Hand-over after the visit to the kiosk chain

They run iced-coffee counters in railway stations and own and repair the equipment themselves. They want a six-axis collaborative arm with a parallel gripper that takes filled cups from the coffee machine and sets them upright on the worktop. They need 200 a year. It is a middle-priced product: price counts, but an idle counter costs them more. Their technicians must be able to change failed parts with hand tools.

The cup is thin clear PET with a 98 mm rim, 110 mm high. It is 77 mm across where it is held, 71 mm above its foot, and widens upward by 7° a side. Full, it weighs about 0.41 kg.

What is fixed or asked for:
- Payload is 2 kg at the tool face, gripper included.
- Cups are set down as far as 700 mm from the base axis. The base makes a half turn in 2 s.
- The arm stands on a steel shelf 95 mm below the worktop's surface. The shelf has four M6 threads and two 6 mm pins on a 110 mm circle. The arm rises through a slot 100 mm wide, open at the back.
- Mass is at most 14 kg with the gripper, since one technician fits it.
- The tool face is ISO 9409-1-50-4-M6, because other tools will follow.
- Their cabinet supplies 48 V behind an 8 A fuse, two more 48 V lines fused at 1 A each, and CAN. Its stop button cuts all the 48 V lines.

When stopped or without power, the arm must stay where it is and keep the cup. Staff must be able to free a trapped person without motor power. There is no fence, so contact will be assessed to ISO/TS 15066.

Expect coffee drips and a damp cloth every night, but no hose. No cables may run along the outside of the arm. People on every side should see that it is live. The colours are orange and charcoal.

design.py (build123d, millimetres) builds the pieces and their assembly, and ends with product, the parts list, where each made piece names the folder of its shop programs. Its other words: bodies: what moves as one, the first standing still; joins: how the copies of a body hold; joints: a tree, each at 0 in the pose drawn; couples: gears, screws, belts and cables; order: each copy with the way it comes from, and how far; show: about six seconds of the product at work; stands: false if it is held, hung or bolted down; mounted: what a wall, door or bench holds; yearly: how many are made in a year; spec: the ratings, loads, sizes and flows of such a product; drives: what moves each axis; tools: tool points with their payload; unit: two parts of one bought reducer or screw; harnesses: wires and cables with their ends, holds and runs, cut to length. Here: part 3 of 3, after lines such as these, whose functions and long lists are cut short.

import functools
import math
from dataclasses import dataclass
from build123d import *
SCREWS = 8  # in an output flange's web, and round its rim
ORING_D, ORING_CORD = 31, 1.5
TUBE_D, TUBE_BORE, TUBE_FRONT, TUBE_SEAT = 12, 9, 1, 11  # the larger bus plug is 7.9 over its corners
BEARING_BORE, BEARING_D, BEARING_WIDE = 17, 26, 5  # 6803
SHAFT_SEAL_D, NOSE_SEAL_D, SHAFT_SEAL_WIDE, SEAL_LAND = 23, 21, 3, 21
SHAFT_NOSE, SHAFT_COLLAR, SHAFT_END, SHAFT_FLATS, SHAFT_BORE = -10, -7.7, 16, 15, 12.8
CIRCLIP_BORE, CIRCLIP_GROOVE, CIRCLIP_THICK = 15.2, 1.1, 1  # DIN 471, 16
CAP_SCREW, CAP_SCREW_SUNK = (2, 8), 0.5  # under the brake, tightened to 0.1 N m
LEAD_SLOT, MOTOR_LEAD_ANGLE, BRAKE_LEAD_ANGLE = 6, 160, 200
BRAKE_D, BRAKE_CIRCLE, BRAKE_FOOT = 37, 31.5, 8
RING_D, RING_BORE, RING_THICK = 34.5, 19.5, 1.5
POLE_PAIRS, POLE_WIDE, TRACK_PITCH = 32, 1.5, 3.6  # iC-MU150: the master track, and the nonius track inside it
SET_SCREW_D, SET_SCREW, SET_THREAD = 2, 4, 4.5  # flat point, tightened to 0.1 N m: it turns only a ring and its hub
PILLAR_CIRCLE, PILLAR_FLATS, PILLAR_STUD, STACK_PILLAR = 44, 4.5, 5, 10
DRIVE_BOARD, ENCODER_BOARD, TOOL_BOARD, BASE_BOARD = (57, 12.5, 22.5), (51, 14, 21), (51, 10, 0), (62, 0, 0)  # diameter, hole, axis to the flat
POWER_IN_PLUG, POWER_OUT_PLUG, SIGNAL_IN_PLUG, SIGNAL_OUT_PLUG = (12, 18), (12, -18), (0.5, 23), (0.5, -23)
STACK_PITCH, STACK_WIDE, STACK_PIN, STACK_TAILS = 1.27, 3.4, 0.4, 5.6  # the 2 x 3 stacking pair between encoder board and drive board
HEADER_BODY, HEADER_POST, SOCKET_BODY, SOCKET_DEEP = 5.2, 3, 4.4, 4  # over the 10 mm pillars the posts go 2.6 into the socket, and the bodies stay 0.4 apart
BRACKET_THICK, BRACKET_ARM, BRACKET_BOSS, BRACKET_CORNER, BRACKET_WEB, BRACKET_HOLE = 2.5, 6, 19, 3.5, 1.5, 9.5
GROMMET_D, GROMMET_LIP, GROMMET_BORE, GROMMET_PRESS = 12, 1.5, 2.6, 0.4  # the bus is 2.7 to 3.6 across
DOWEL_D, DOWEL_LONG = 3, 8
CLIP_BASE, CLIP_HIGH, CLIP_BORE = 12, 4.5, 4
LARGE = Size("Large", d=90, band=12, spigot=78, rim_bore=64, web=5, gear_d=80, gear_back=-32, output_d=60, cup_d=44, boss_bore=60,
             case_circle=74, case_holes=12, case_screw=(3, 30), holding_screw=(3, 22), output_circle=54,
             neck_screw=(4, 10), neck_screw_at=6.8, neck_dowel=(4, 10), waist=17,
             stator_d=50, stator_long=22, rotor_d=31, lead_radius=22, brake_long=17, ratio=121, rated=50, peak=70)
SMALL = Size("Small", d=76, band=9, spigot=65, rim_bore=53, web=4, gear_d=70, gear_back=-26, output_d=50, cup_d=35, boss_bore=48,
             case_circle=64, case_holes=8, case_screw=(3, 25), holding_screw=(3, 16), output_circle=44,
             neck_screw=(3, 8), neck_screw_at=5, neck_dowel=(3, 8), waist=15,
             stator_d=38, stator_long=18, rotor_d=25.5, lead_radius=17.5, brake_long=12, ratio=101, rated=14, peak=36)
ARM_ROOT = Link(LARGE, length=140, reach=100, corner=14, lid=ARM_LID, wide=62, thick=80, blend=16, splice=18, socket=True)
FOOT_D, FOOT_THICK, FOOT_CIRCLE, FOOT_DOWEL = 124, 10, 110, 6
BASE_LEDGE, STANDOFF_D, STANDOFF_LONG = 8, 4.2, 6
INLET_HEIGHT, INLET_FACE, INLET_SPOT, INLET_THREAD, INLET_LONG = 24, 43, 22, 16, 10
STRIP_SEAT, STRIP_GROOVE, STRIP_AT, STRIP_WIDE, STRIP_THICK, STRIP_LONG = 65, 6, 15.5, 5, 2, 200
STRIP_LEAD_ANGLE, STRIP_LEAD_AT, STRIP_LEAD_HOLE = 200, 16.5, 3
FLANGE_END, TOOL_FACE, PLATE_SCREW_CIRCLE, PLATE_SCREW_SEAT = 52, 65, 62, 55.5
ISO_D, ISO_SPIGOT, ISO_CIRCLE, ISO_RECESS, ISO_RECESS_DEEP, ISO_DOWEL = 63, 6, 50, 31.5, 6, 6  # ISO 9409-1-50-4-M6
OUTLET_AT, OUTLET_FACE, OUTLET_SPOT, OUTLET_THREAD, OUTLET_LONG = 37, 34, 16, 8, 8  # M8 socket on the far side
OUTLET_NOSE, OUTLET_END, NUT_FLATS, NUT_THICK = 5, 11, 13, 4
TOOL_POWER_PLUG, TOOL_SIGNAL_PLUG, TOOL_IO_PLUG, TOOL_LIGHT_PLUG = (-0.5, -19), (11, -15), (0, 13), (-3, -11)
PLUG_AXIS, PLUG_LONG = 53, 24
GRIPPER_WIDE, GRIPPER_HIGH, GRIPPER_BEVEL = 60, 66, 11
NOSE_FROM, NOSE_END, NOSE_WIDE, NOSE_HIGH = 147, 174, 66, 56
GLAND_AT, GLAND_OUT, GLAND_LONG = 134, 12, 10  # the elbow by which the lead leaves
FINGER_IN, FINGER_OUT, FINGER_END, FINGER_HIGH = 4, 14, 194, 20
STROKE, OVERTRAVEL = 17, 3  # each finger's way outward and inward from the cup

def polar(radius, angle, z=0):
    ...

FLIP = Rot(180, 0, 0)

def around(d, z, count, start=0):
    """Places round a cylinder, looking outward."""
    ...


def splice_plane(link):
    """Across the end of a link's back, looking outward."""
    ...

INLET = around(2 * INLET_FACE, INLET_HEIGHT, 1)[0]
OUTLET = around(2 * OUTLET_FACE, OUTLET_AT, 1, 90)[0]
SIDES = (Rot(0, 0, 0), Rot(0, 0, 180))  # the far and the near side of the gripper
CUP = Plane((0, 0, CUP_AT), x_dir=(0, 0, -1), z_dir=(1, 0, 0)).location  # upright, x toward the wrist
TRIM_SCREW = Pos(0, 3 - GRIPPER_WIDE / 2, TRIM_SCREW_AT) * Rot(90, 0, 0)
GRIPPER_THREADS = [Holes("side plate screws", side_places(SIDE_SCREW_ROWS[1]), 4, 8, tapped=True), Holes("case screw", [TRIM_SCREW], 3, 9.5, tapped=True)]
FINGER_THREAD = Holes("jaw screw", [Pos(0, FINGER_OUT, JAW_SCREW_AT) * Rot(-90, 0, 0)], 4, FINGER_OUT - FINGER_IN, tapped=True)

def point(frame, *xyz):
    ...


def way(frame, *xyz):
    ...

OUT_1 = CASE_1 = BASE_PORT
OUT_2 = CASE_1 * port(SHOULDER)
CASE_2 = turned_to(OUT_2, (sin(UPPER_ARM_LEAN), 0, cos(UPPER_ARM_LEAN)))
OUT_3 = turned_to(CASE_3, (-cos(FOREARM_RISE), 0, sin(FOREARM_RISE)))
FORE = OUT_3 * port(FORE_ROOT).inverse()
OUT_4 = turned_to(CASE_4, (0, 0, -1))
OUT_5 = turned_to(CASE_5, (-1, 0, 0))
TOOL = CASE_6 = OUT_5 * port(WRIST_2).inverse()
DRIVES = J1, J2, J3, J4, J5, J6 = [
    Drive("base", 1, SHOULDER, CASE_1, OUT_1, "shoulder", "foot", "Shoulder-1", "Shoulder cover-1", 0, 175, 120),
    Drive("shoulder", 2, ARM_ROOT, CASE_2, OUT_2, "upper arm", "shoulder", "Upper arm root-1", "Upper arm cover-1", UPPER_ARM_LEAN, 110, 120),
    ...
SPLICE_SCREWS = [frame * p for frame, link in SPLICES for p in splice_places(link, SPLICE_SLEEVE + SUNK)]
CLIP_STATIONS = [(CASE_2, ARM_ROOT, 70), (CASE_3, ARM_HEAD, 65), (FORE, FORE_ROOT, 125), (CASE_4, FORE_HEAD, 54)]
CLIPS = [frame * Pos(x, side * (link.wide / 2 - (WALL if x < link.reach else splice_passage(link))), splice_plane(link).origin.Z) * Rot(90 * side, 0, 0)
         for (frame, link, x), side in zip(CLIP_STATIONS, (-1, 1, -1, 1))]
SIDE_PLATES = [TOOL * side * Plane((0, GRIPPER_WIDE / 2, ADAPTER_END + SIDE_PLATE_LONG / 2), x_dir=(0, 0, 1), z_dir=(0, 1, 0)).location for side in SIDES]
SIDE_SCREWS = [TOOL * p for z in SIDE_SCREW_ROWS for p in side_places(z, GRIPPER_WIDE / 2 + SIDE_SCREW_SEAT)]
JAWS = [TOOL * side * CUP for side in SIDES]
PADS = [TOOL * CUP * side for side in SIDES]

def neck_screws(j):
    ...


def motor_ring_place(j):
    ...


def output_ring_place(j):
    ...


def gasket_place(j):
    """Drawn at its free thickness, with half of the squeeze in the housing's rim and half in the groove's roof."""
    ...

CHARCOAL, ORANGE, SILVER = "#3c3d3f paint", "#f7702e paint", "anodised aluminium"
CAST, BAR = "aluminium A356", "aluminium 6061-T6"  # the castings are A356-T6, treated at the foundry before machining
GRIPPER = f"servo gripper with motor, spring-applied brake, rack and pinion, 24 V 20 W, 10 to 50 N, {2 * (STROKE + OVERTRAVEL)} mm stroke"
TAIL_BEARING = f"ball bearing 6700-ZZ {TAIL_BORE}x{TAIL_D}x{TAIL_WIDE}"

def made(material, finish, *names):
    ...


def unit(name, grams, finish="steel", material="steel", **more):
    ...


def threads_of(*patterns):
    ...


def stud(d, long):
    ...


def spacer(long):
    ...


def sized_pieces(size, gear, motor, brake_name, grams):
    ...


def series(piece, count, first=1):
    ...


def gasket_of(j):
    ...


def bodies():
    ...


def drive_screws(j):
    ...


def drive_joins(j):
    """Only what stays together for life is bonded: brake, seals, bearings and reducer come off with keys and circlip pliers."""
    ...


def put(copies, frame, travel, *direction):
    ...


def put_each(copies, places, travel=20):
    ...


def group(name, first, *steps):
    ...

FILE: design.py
def drive_steps(j):
    """The cartridge is built, screwed together and run in on the bench, then loaded into its housing board first, onto its dowel.
    The rear bearing is clamped in its plate, and then pressed onto the shaft by its inner ring, through the plate's bore.
    The bus is drawn through the open tube before the two slit grommets go round it."""
    one, (motor_ring, output_ring), pillars = j.one, j.all("Encoder ring", 2), j.all("Stack pillar", 6)
    front, rear = (lambda copies, travel=60: put(copies, j.case, travel)), (lambda copies, travel=60: put(copies, j.case, travel, 0, 0, -1))
    front_bearing, rear_bearing = zip(j.all("Bearing inner ring", 2), j.all("Bearing outer ring", 2))
    return [group(f"{j.name} rear plate", one("rear plate"), front(rear_bearing), front(one("Bearing cap")), rear(j.all("Bearing cap screw", 3))),
            group(f"{j.name} rotor", one("rotor shaft"), rear(one("rotor")), front(front_bearing), rear(f"@{j.name} rear plate"), rear(one("Bearing circlip"))),
            group(f"{j.name} encoder board", one("Encoder board"), rear(one("Stack header"), 10)),
            group(f"{j.name} drive board", one("Drive board"), front(one("Stack socket"), 10)),
            group(f"{j.name} tube", one("Output hub"), rear(one("Nose seal")), rear(one("cable tube")), {"put": [one("Hub seal")], "in_place": "opened"}),
            group(f"{j.name} motor ring", one("Motor ring hub"), rear(motor_ring, 10)),
            group(f"{j.name} output ring", one("Output ring hub"), front(output_ring, 10)),
            group(f"{j.name} bracket", one("Tail bracket"), front([one("Tail bearing inner ring"), one("Tail bearing outer ring")], 10)),
            group(f"{j.name} cartridge", one("motor sleeve"), front(one("Case dowel")), rear(one("stator")), rear(one("Wave spring")),
                  rear(f"@{j.name} rotor", 80), rear(j.all("Rear plate screw", 3)), front(one("Shaft seal")),
                  rear([one("brake"), one("brake disc")]), rear(j.all("Brake screw", 3)),
                  front([one("flexspline"), one("circular spline"), one("wave generator")]), front(j.all("holding screw", 2)), front(one("Circlip")),
                  rear(f"@{j.name} motor ring"), put(one("Motor set screw"), motor_ring_place(j), 20, 0, 1, 0), front(f"@{j.name} tube", 140),
                  rear(j.all("pillar", 3)), rear(f"@{j.name} encoder board"), rear(f"@{j.name} output ring"), put(one("Output set screw"), output_ring_place(j), 20, 0, 1, 0),
                  rear(pillars[:3]), rear(f"@{j.name} drive board"), rear(pillars[3:]), rear(f"@{j.name} bracket"), rear(j.all("Bracket screw", 3))),
            group(f"{j.name} joint", j.housing, front(f"@{j.name} cartridge", 140), front(drive_screws(j)), front(one("lip seal")),
                  front(one("Output dowel")), front(one("output flange")), front(j.all("Hub screw", 3)), front(j.all("Output screw", SCREWS)), front(j.all("neck dowel", 2)),
                  front(one("Tube grommet")), rear(one("Tail grommet")), *[clip_step(k) for k, host in ((1, J3), (3, J4)) if j is host])]


def neck_steps(j):
    """The band is stretched onto the link beforehand, or at the flange onto the wrist, and slid back over the screws"""
    return [*put_each(j.all("neck screw", SCREWS), neck_screws(j)), {"put": [j.one("band")], "in_place": "threaded"}]


def cover_steps(j):
    return [group(f"{j.name} lid", j.cover, put(gasket_of(j), gasket_place(j), 20, 0, 0, -1)),
            *[put(copies, j.case, 70, 0, 0, -1) for copies in (f"@{j.name} lid", j.all("Cover screw", 3))]]


def clip_step(k):
    frame, link, x = CLIP_STATIONS[k]
    return {"put": [f"Cable clip-{k + 1}"], "path": [way(CLIPS[k], 0, 0, 18 if x < link.reach else 6), way(frame, link.reach + 40 - x, 0, 0)]}


def order():
    on_tool = lambda copies, travel=50: put(copies, TOOL, travel)
    return [*[step for j in DRIVES for step in drive_steps(j)],
            group("upper arm", "@shoulder joint", clip_step(0), put("@elbow joint", CASE_2, 40, 1, 0, 0),
                  *put_each(series("Splice screw", 8), SPLICE_SCREWS), {"put": ["Upper arm sleeve-1"], "in_place": "threaded"}),
            group("forearm", "Forearm-1", clip_step(2), put("@wrist 1 joint", FORE, 40, 1, 0, 0),
                  *put_each(series("Splice screw", 8, 9), SPLICE_SCREWS[8:]), {"put": ["Forearm sleeve-1"], "in_place": "threaded"}),
            group("flange", "Flange body-1", {"put": ["Light strip-1"], "in_place": "wound"}, on_tool("Light ring-1"), on_tool("Tool board-1"), on_tool(series("Tool board screw", 3)),
                  put("Tool socket-1", TOOL * OUTLET, 20), put("Socket nut-1", TOOL * OUTLET, 20)),
            group("base cover", "Base cover-1", put(series("Base standoff", 3), OUT_1, 20), put("Base board-1", Location(), 20), put(series("Base board screw", 3), Location(), 20)),
            *[group(f"jaw {k}", f"Jaw-{k}", put(f"Jaw pad-{k}", place, 30, 0, -1, 0)) for k, place in enumerate(PADS, 1)],
            group("gripper", ["Gripper-1", *series("Gripper finger", 2)], put("Gripper case screw-1", TOOL * TRIM_SCREW, 20),
                  *[put(copy, place, 30, 0, 1, 0) for k, place in enumerate(JAWS, 1) for copy in (f"@jaw {k}", f"Jaw screw-{k}")]),
            {"put": ["Base-1"]}, put("Supply socket-1", INLET, 30),
            put("@base joint", OUT_1, 40, 0, 0, -1), *neck_steps(J1), put("@base cover", OUT_1, 40), put(series("Base cover screw", 3), OUT_1, 20),
            put("@upper arm", OUT_2, 40, 0, 0, -1), *neck_steps(J2), put("@forearm", OUT_3, 40), *neck_steps(J3),
            put("@wrist 2 joint", OUT_4, 40), *neck_steps(J4), put("@wrist 3 joint", OUT_5, 40), *neck_steps(J5), on_tool("@flange"), *neck_steps(J6),
            on_tool("Tool plate-1"), on_tool(series("Tool plate screw", 4)), *[step for j in DRIVES for step in cover_steps(j)],
            on_tool("Tool dowel-1"), on_tool("Adapter-1"), on_tool("Gripper mount-1"), on_tool(series("Tool screw", 4)), on_tool("@gripper"),
            *put_each(series("Side plate", 2), SIDE_PLATES), *put_each(series("Side plate screw", 8), SIDE_SCREWS), put("Gripper plug-1", TOOL * OUTLET, 20),
            put("Cup-1", TOOL * CUP, 100), put("Coffee-1", TOOL * CUP, 120)]


def hinges(j):
    """The first two drives ride on the link that they turn; the others on the link before it."""
    rides = j.number < 3
    on, moves = (j.out_body, j.case_body) if rides else (j.case_body, j.out_body)
    return [{"name": j.name, "type": "hinge", "on": on, "moves": moves, "at": point(j.case), "axis": way(j.case, 0, 0, -1 if rides else 1),
             "range": [-j.travel - j.angle, j.travel - j.angle]},
            {"name": f"{j.name} rotor", "type": "hinge", "on": j.case_body, "moves": f"{j.name} rotor", "at": point(j.at(j.size.front_bearing)), "axis": way(j.case)}]


# ================================================================ wiring
# Four things enter at the hybrid socket in the base, pass the base board, and run from board to board through the six hollow shafts:
#   +48V, the motor rail: 7.8 A lasting behind the control box's slow 8 A fuse; the controller keeps the sum of all axes within it;
#   BRAKE_48V: 0.6 A for the six brake coils, fused at 1 A;
#   GATE_48V: 20 mA, fused at 1 A, from which alone each drive board makes the 5 V of its gate drivers;
#   CAN, on a twisted pair of about 110 ohm.
# Each drive board makes 5 V and 3.3 V for its logic from the motor rail; the tool board makes 3.3 V, and 24 V fused at 1 A for the M8 socket and the light strip.
# Each motor hangs on its board's three half bridges, and each brake on its board's switch; the encoder board is plugged under the drive board by a 10 mm stacking pair.
# The gripper has its own driver, on 24 V and RS-485 by its lead; without power its brake keeps the grip.
# Stop: the box's safety relays cut all three supplies. No motor can feed BRAKE_48V or GATE_48V, so the bridges stop switching and the springs close the brakes,
# whatever the firmware does. The base board's chopper takes what the motors give back, up to 120 W at 54 V.
# Rescue: with BRAKE_48V alone switched on, the button under a joint's cover opens that brake, through a transistor, for as long as it is held.
MOTOR_LEAD, BRAKE_LEAD = 55, 33  # over the length of the encoder board's pillars
TUBE_SLACK = 3
INLINE_AT = (10, -8, -50)  # in the forearm, whose own harness is clipped in before its head is spliced on
BUS_AMPS = (7.8, 7.8, 7.8, 4.6, 3.2, 1.9, 0.5)
BRAKE_AMPS, POWER_PIN_AMPS = 0.1, 8.5  # a coil; a Micro-Fit contact on AWG18
PAIR_LAYS = {("+48V", "GND"): 40, ("CANH", "CANL"): 15, ("BRAKE_48V", "GATE_48V"): 25}  # unlike, so that no pair couples into another
TOOL_NETS = ("RS485_A", "RS485_B", "IN1", "IN0", "+24V", "OUT1", "OUT0", "GND")
TOOL_COLOURS = ("white", "brown", "green", "yellow", "grey", "pink", "blue", "red")  # DIN 47100, as M8 plugs are numbered


def plug(j, reference, **more):
    return {"board": j.one("Drive board"), "ref": reference, **more}


def wire_end(copy, by, place, **more):
    return {"on": copy, "by": by, "at": point(place), "out": way(place), "row": way(place, 0, 1, 0), **more}


def drive_leads(j):
    """The leads of motor and brake come up past the board's flat and turn down into their plugs."""
    size = j.size
    stator = j.case * Rot(0, 0, MOTOR_LEAD_ANGLE) * Pos(size.lead_radius, 0, size.stator_back) * FLIP
    coil = j.case * around(BRAKE_D, size.plate_back - 4, 1, BRAKE_LEAD_ANGLE)[0]
    beside = lambda angle, *heights: [point(j.case, *polar(DRIVE_BOARD[0] / 2 - 2.5, angle, z)) for z in heights]
    return [{"name": f"{j.name} motor", "after": j.one("stator"),
             "ends": {"motor": wire_end(j.one("stator"), "lead", stator, pitch=1.3), "board": plug(j, "J3", after=f"@{j.name} drive board")},
             "runs": [["motor", size.pillar + MOTOR_LEAD, *beside(MOTOR_LEAD_ANGLE, size.plate_back - 10, size.board, size.board - 18), "board"]],
             "wires": [[f"PHASE_{phase}", f"motor.{k}", f"board.{k}", f"AWG22 {colour} PTFE", 4.8 if size is LARGE else 1.6]
                       for k, (phase, colour) in enumerate(zip("UVW", ("brown", "black", "grey")), 1)]},
            {"name": f"{j.name} brake", "after": f"@{j.name} drive board",
             "ends": {"brake": wire_end(j.one("brake"), "lead", coil, pitch=1.3), "board": plug(j, "J4")},
             "runs": [["brake", size.pillar + BRAKE_LEAD, *beside(BRAKE_LEAD_ANGLE, size.plate_back - 10, size.board - 10), "board"]],
             "wires": [["BRAKE_48V", "brake.1", "board.1", "AWG24 red PTFE", BRAKE_AMPS], ["BRAKE", "brake.2", "board.2", "AWG24 blue PTFE", BRAKE_AMPS]]}]

def shaft_holds(j):
    """The wires twist between two slit grommets, which close on them with the joint at mid travel: 1460 degrees a metre each way
    in the large joints and 1670 in the small ones, where fine-stranded AWG18 bears 2000, AWG20 2500 and AWG26 3900.
    That winds or unwinds the CAN pair by 7% of its lay, and changes no pair's length by more than 0.4 of the 3 mm of slack."""
    return {"tail": {"by": j.one("Tail grommet"), "at": point(j.at(j.size.bracket + BRACKET_WEB / 2)), "along": way(j.case), "after": j.one("Tail grommet")},
            "hub": {"by": j.one("Tube grommet"), "at": point(j.at(TUBE_FRONT)), "along": way(j.case), "after": j.one("Tube grommet")}}


def clip_holds(*numbers):
    return {f"clip {k}": {"by": f"Cable clip-{k}", "at": point(CLIPS[k - 1], 0, 0, CLIP_HIGH), "along": way(CLIPS[k - 1], 1, 0, 0)} for k in numbers}


def bus(name, k, after, ends, holds, *runs):
    """A stretch of the daisy chain, behind k drives: three twisted pairs of fine-stranded PTFE wire, without a jacket, each twisted to within 10 mm of its plugs."""
    gauge = "AWG18" if k < 3 else "AWG20"
    cores = [("+48V", "power", 1, f"{gauge} red", BUS_AMPS[k]), ("GND", "power", 2, f"{gauge} black", BUS_AMPS[k]),
             ("CANH", "signals", 1, "AWG26 white", 0.05), ("CANL", "signals", 2, "AWG26 blue", 0.05),
             ("BRAKE_48V", "signals", 3, "AWG26 orange", round(BRAKE_AMPS * (len(DRIVES) - k), 1)), ("GATE_48V", "signals", 4, "AWG26 yellow", 0.02)]
    paired = {net: f"twisted pair {n}, {lay} mm lay" for n, (pair, lay) in enumerate(PAIR_LAYS.items(), 1) for net in pair}
    pin = lambda side, part, own, shared: f"{side}.{shared}" if side in ends else f"{side} {part}.{own}"
    return {"name": name, "after": after, "ends": ends, "holds": holds, "runs": [{"via": list(run), "cover": "twisted"} for run in runs],
            "wires": [[net, pin("from", part, own, shared), pin("to", part, own, shared), f"{wire} PTFE flex, {paired[net]}", amps]
                      for shared, (net, part, own, wire, amps) in enumerate(cores if k < len(DRIVES) else cores[:4], 1)]}


def bus_plugs(side, board, **more):
    """Each board has its power sockets J1 and J2 and its signal sockets J5 and J6; the first of each leads in."""
    power, signals = ("J1", "J5") if side == "to" else ("J2", "J6")
    common = {"board": board, "keyed": "the sockets that lead in and out are wired alike", **more}
    return {f"{side} power": {"ref": power, "amps": POWER_PIN_AMPS, **common}, f"{side} signals": {"ref": signals, **common}}


def harnesses():
    behind = lambda j, x, y, z: point(j.case, x, y, j.size.bracket - z)
    arch = lambda j, socket, z: behind(j, socket[0] / 2, socket[1] / 2, z)
    open_tube = lambda j: j.one("output flange")
    in_tube = lambda j: ("tail", round(TUBE_SLACK - j.size.bracket), "hub")
    arriving = lambda j: (in_tube(j), ("tail", 36, arch(j, POWER_IN_PLUG, 12), "to power"), ("tail", 38, arch(j, SIGNAL_IN_PLUG, 8), "to signals"))
    leaving = lambda j: (("from power", 36, arch(j, POWER_OUT_PLUG, 12), "tail"), ("from signals", 38, arch(j, SIGNAL_OUT_PLUG, 8), "tail"), in_tube(j))
    far = lambda side, j, step: bus_plugs(side, j.one("Drive board"), after=step)
    near = lambda side, j: far(side, j, j.one("Tail grommet"))
    inline = lambda sense, mate: {"by": "Micro-Fit 2x3", "at": point(FORE, *INLINE_AT), "out": way(FORE, sense, 0, 0), "row": way(FORE, 0, 1, 0),
                                  "body": "forearm", "mates": mate, "after": "@forearm"}
    tool_board = lambda reference, **more: {"board": "Tool board-1", "ref": reference, **more}
    amps = lambda net: 0.85 if net in ("+24V", "GND") else 0.05
    return [*[lead for j in DRIVES for lead in drive_leads(j)],
            bus("inlet", 0, "Supply socket-1",
                {"from": wire_end("Supply socket-1", "lead", INLET * Pos(0, 0, -INLET_LONG) * FLIP, pitch=1.8)} | bus_plugs("to", "Base board-1"), {},
                ("from", 90, [10, -8, 30], [-12, -12, 36], "to power"), ("from", 80, [15, -8, 27], [2, -18, 27], "to signals")),
            bus("bus 1", 0, open_tube(J1), bus_plugs("from", "Base board-1") | near("to", J1), shaft_holds(J1),
                ("from power", 90, [-12, 14, 37], [6, 14, 30], "hub"), ("from signals", 90, [10, 20, 28], [16, 6, 32], "hub"), *arriving(J1)),
            bus("bus 2", 1, open_tube(J2), far("from", J1, "@upper arm") | near("to", J2), shaft_holds(J2),
                ("from power", 88, behind(J1, 22, -14, 10), behind(J1, 44, -4, -10), "hub"), ("from signals", 100, behind(J1, 20, -27, 2), behind(J1, 44, -9, -14), "hub"), *arriving(J2)),
            bus("bus 3", 2, "@elbow joint", far("from", J2, "@elbow joint") | far("to", J3, "@elbow joint"), clip_holds(1, 2),
                ("from power", 80, behind(J2, 22, -19, 9), behind(J2, 42, -21, -12), "clip 1"), ("from signals", 85, behind(J2, 14, -28, 2), behind(J2, 40, -23, -15), "clip 1"),
                ("clip 1", 100, point(CASE_2 * splice_plane(ARM_ROOT).location, 0, -10, ARM_ROOT.splice / 2), "clip 2"),
                ("clip 2", 78, behind(J3, 42, 21, -12), behind(J3, 22, 19, 9), "to power"), ("clip 2", 80, behind(J3, 40, 23, -15), behind(J3, 14, 28, 2), "to signals")),
            bus("bus 4", 3, open_tube(J3), near("from", J3) | {"to": inline(-1, "forearm bus.from")}, shaft_holds(J3), *leaving(J3), ("hub", 80, point(FORE, -22, -2, -32), "to")),
            bus("forearm bus", 3, "Cable clip-3", {"from": inline(1, "bus 4.to")} | far("to", J4, "@wrist 1 joint"),
                clip_holds(3) | {name: hold | {"after": "@wrist 1 joint"} for name, hold in clip_holds(4).items()}, ("from", 125, "clip 3", 115, "clip 4"),
                ("clip 4", 62, behind(J4, 36, 17, -8), behind(J4, 22, 17, 9), "to power"), ("clip 4", 70, behind(J4, 30, 19, -7), behind(J4, 12, 26, 2), "to signals")),
            bus("bus 5", 4, open_tube(J4), near("from", J4) | far("to", J5, "@wrist 2 joint"), shaft_holds(J4), *leaving(J4),
                ("hub", 57, behind(J5, 28, 4, 0), behind(J5, 15, 9, 10), "to power"), ("hub", 65, behind(J5, 26, 9, -5), behind(J5, 5, 12, 3), "to signals")),
            bus("bus 6", 5, open_tube(J5), near("from", J5) | far("to", J6, "@wrist 3 joint"), shaft_holds(J5), *leaving(J5),
                ("hub", 62, behind(J6, 20, 11, 11), "to power"), ("hub", 80, behind(J6, 16, 6, 7), behind(J6, 3, 15, 6), "to signals")),
            bus("bus 7", 6, open_tube(J6), near("from", J6) | {"to power": tool_board("J1", after="@flange"), "to signals": tool_board("J3", after="@flange")}, shaft_holds(J6), *leaving(J6),
                ("hub", 65, point(TOOL, 0, 0, 28), point(TOOL, TOOL_POWER_PLUG[0] / 2, TOOL_POWER_PLUG[1] / 2, 41), "to power"),
                ("hub", 50, point(TOOL, 1, 0, 20), point(TOOL, TOOL_SIGNAL_PLUG[0] / 2, TOOL_SIGNAL_PLUG[1] / 2, 30), "to signals")),
            {"name": "light strip", "after": "Light strip-1",
             "ends": {"strip": wire_end("Light strip-1", "lead", TOOL * around(STRIP_SEAT, STRIP_LEAD_AT, 1, STRIP_LEAD_ANGLE)[0] * FLIP, pitch=0.9),
                      "board": tool_board("J4", fitted_in_place=True, after="Tool board screw-1")},
             "runs": [["strip", 33, "board"]],
             "wires": [["+24V", "strip.1", "board.1", "AWG28 red PTFE", 0.07], ["LAMP", "strip.2", "board.2", "AWG28 black PTFE", 0.07]]},
            {"name": "tool socket", "after": "Tool socket-1",
             "ends": {"socket": wire_end("Tool socket-1", "lead", TOOL * OUTLET * Pos(0, 0, -OUTLET_LONG) * FLIP, pitch=0.8), "board": tool_board("J2", fitted_in_place=True)},
             "runs": [["socket", 28, "board"]],
             "wires": [[net, f"socket.{k}", f"board.{k}", f"AWG28 {colour} PTFE", amps(net)] for k, (net, colour) in enumerate(zip(TOOL_NETS, TOOL_COLOURS), 1)]},
            {"name": "gripper lead", "after": "Gripper plug-1",
             "ends": {"plug": wire_end("Tool socket-1", "M8 8", TOOL * Pos(0, PLUG_AXIS, OUTLET_AT + PLUG_LONG), drawn="Gripper plug-1"),
                      "gripper": wire_end("Gripper-1", "lead", TOOL * Pos(0, GRIPPER_WIDE / 2 + GLAND_OUT, GLAND_AT - GLAND_LONG) * FLIP)},
             "runs": [["plug", 67, "gripper"]],
             "cables": [{"kind": "4x0.14 screened cable", "d": 3.8, "from": "plug", "to": "gripper",
                         "cores": [[TOOL_NETS[k], str(k + 1), str(k + 1), TOOL_COLOURS[k], amps(TOOL_NETS[k])] for k in (0, 1, 4, 7)]}]}]


product = {
    "name": "Six-axis collaborative arm with cup gripper",
    "yearly": 200,
    "pieces": {
        **made(CAST, CHARCOAL, "Shoulder", "Upper arm root", "Upper arm head"),
        **made(CAST, ORANGE, "Forearm", "Forearm head", "First wrist", "Second wrist"),
        **made("PA12", CHARCOAL, "Shoulder cover", "Upper arm cover"), **made("PA12", ORANGE, "Forearm cover", "Wrist cover"),
        **made("silicone", "#3c3d3f rubber", "Upper arm sleeve"), **made("silicone", "#f7702e rubber", "Forearm sleeve"),
        **made(BAR, CHARCOAL, "Base"), **made("aluminium 5052-H32", "aluminium", "Base cover"),
        **made("foam", "#26272a rubber", "Shoulder gasket", "Upper arm gasket", "Forearm gasket", "Wrist gasket"),
        **made(BAR, SILVER, "Output hub", "Motor ring hub", "Output ring hub", "Tail bracket", "Flange body", "Tool plate", "Adapter", "Jaw"),
        **made(BAR, "#232427 anodised aluminium", "Gripper mount", "Side plate"),
        **made("acrylic", "#8cf59a plastic", "Light ring"),
        **made("silicone", "white rubber", "Jaw pad"), **made("FR4", "green", "Drive board", "Encoder board", "Tool board", "Base board"),
        **sized_pieces(LARGE, "strain wave reducer size 17, 120:1, high torque, hollow, with crossed roller bearing", "frameless torque motor 50 x 22, 48 V 0.6 Nm 230 W",
                       "spring-applied brake 37 x 17, 48 V 5 W 0.6 Nm", (290, 200, 70, 150, 45, 85, 4, 12)),
        **sized_pieces(SMALL, "strain wave reducer size 14, 100:1, high torque, hollow, with crossed roller bearing", "frameless torque motor 38 x 18, 48 V 0.2 Nm 65 W",
                       "spring-applied brake 37 x 12, 48 V 4 W 0.2 Nm", (200, 150, 40, 64, 20, 60, 4, 10)),
        "Bearing inner ring": {"bought": "BEARING 6803"}, "Bearing outer ring": {"bought": "BEARING 6803"},
        "Wave spring": unit("wave spring washer for 26 mm bearing bore, 2 mm free, 40 N at 1 mm", 0.4, material="spring steel"),
        "Shaft seal": unit(f"radial shaft seal {BEARING_BORE}x{SHAFT_SEAL_D}x{SHAFT_SEAL_WIDE} NBR", 1.3, "black rubber", "rubber NBR"),
        "Nose seal": unit(f"radial shaft seal {SHAFT_FLATS}x{NOSE_SEAL_D}x{SHAFT_SEAL_WIDE} NBR", 1.2, "black rubber", "rubber NBR"),
        "Hub seal": {"bought": f"ORING {ORING_D}x{ORING_CORD}"},
        "Tail bearing inner ring": unit(TAIL_BEARING, 0.8), "Tail bearing outer ring": unit(TAIL_BEARING, 1.1),
        **dict.fromkeys(("Circlip", "Bearing circlip"), unit(f"circlip DIN 471 {SHAFT_END}x{CIRCLIP_THICK}", 0.7, "blackened steel", "spring steel", flexible=True)),
        **made("stainless steel 304", "stainless steel", "Bearing cap"), "Bearing cap screw": {"bought": "ISO10642 M%gx%g" % CAP_SCREW},
        "Stack header": unit(f"board stacking header 2x3, {STACK_PITCH} mm, SMD, gold, 1 A, body {HEADER_BODY} mm high, posts {HEADER_POST} mm", 0.2, "black plastic", "phosphor bronze"),
        "Stack socket": unit(f"board stacking socket 2x3, {STACK_PITCH} mm, SMD, gold, 1 A, {SOCKET_BODY} mm high, insertion 1.8 to {SOCKET_DEEP} mm", 0.1, "black plastic", "phosphor bronze"),
        "Encoder ring": unit(f"magnetic nonius encoder ring {RING_D} x {RING_BORE}, axial, {POLE_PAIRS} pole pairs of {POLE_WIDE} mm, 19 bit", 6, "blackened steel"),
        "Stack pillar": spacer(STACK_PILLAR), "Base standoff": {"bought": f"STANDOFF M2.5x{STANDOFF_LONG}"},
        "Light strip": unit(f"COB LED strip, green, {STRIP_WIDE} x {STRIP_LONG}, 24 V 1.6 W, self-adhesive, with leads", 2, "#8cf59a plastic", "silicone"),
        "Tail grommet": unit(f"slit rubber grommet {GROMMET_BORE} x {BRACKET_HOLE} x {BRACKET_WEB}", 0.4, "black rubber", "rubber"),
        "Tube grommet": unit(f"slit flanged rubber grommet {GROMMET_BORE} x {TUBE_BORE}", 0.4, "black rubber", "rubber"),
        "Cable clip": unit("bond-on cable clip 4 mm", 0.4, "white plastic", "PA6"),
        "Supply socket": unit("M16 hybrid panel socket, 2 power pins 63 V 16 A and 4 signal pins, with leads, M16x1.5", 28, "nickel", "brass", threads=[stud(INLET_THREAD, INLET_LONG)]),
        "Tool socket": unit("M8 panel socket, positionable, 8 pins, 30 V 1.5 A, M8x1", 6, "nickel", "brass",
                            threads=[stud(OUTLET_THREAD, OUTLET_LONG) | {"from": [0, 0, OUTLET_NOSE]}]),
        "Socket nut": {"bought": "ISO4035 M8x1"},
        "Gripper plug": unit("M8 angled push-on plug, 8 pins, moulded", 6, "black plastic", "TPU"),
        "Gripper": unit(GRIPPER, 620, "#232427 paint", "aluminium", threads=threads_of(*GRIPPER_THREADS)),
        "Gripper finger": unit(GRIPPER, 40, "blackened steel", threads=threads_of(FINGER_THREAD)),
        "Cup": unit("cold cup 14 oz, 98 mm", 14, "clear", "PET", prop=True),
        "Coffee": unit("iced coffee", 400, "#4a1c0c plastic", "water", prop=True),
        "Output dowel": {"bought": f"ISO2338 {DOWEL_D}x{DOWEL_LONG}"}, "Case dowel": {"bought": f"ISO2338 {DOWEL_D}x{DOWEL_LONG}"},
        "Tool dowel": {"bought": f"ISO2338 {ISO_DOWEL}x10"}, "Hub screw": {"bought": "ISO4762 M2.5x10"}, "Base board screw": {"bought": "ISO4762 M2.5x6"},
        "Motor set screw": {"bought": f"ISO4026 M{SET_SCREW_D}x{SET_SCREW}"}, "Output set screw": {"bought": f"ISO4026 M{SET_SCREW_D}x{SET_SCREW}"},
        "Base cover screw": {"bought": "ISO7380 M2.5x6"}, "Cover screw": {"bought": "ISO4762 M3x8", "finish": "blackened steel"},
        "Splice screw": {"bought": "ISO10642 M4x10"}, "Rear plate screw": {"bought": "ISO4762 M2.5x12"}, "Brake screw": {"bought": "ISO4762 M2x12"},
        "Output screw": {"bought": "ISO4762 M3x10"}, "Bracket screw": {"bought": "ISO4762 M2.5x8"}, "Tool board screw": {"bought": "ISO4762 M2.5x5"},
        "Tool plate screw": {"bought": "ISO4762 M3x10"}, "Tool screw": {"bought": "ISO4762 M6x16"}, "Gripper case screw": {"bought": "ISO4762 M3x8"},
        "Side plate screw": {"bought": "ISO4762 M4x8", "finish": "blackened steel"}, "Jaw screw": {"bought": "ISO10642 M4x12"}},
    "bodies": bodies(),
    "joins": [*[join for j in DRIVES for join in drive_joins(j)],
              *[[f"Cable clip-{k}", wall, "glue"] for k, wall in enumerate((J2.housing, J3.housing, "Forearm-1", J4.housing), 1)],
              *[[standoff, "Base cover-1", "press"] for standoff in series("Base standoff", 3)],
              ["Light strip-1", "Flange body-1", "glue"], ["Light ring-1", "Flange body-1", "glue"], ["Tool dowel-1", "Adapter-1", "glue"],
              ["Jaw pad-1", "Jaw-1", "glue"], ["Jaw pad-2", "Jaw-2", "glue"], ["Gripper plug-1", "Tool socket-1", "press"],
              ["Jaw pad-1", "Cup-1", "clamp"], ["Coffee-1", "Cup-1", "rests"]],
    "joints": [*[hinge for j in DRIVES for hinge in hinges(j)],
               # The whole stroke of the empty gripper; a cup stops the jaws near 0.
               *[{"name": name, "type": "slide", "on": "tool", "moves": name, "at": point(TOOL * side, 0, FINGER_OUT, NOSE_END),
                  "axis": way(TOOL * side, 0, 1, 0), "range": [-OVERTRAVEL, STROKE]} for name, side in zip(("far jaw", "near jaw"), SIDES)]],
    "couples": [*[{"follows": f"{j.name} rotor", "drive": j.name, "ratio": j.size.ratio, "between": [j.one("wave generator"), j.one("circular spline")], "unit": True} for j in DRIVES],
                {"follows": "far jaw", "drive": "near jaw", "ratio": 1, "between": ["Gripper finger-1", "Gripper finger-2"], "unit": True}],
    "drives": [*[{"joint": j.name, "by": [j.one("stator"), j.one("rotor")], "rated": j.size.rated, "peak": j.size.peak, "speed": j.speed, "brake": True} for j in DRIVES],
               {"joint": "near jaw", "by": ["Gripper-1", "Gripper finger-2"], "rated": 50, "peak": 50, "speed": 40, "brake": True}],
    # The controller keeps the links 25 mm apart where their ranges overlap. The payload includes the gripper.
    "tools": [{"on": "Tool plate-1", "at": point(TOOL, 0, 0, TOOL_FACE), "payload_kg": 2}],
    "harnesses": harnesses(),
    "order": order(),
    "show": [{"move": {"base": 90, "shoulder": -22, "elbow": 6, "wrist 1": 28, "wrist 2": 0}, "seconds": 1.6},
             {"move": {"shoulder": -35, "elbow": 9, "wrist 1": 44}, "seconds": 0.8},
             {"move": {"base": 20, "shoulder": 0, "elbow": 0, "wrist 1": 0, "wrist 2": 90}, "seconds": 1.3},
             {"move": {"base": -30, "shoulder": -10, "elbow": -25, "wrist 1": 45, "wrist 3": -60}, "seconds": 1},
             {"move": {"base": -88, "shoulder": -42, "elbow": -22, "wrist 1": 20, "wrist 3": 0}, "seconds": 1.2},
             {"move": {"base": 0, "shoulder": 0, "elbow": 0, "wrist 1": 0, "wrist 2": 0, "wrist 3": 0}, "seconds": 1.4}],
    "stands": False,
    "mounted": ["Base-1"],
    "spec": {"grams": 10900, "volts": 48, "watts": 400, "mates": [["Tool plate-1", f"PCD {ISO_CIRCLE}"], ["Base-1", f"PCD {FOOT_CIRCLE}"]]},
}
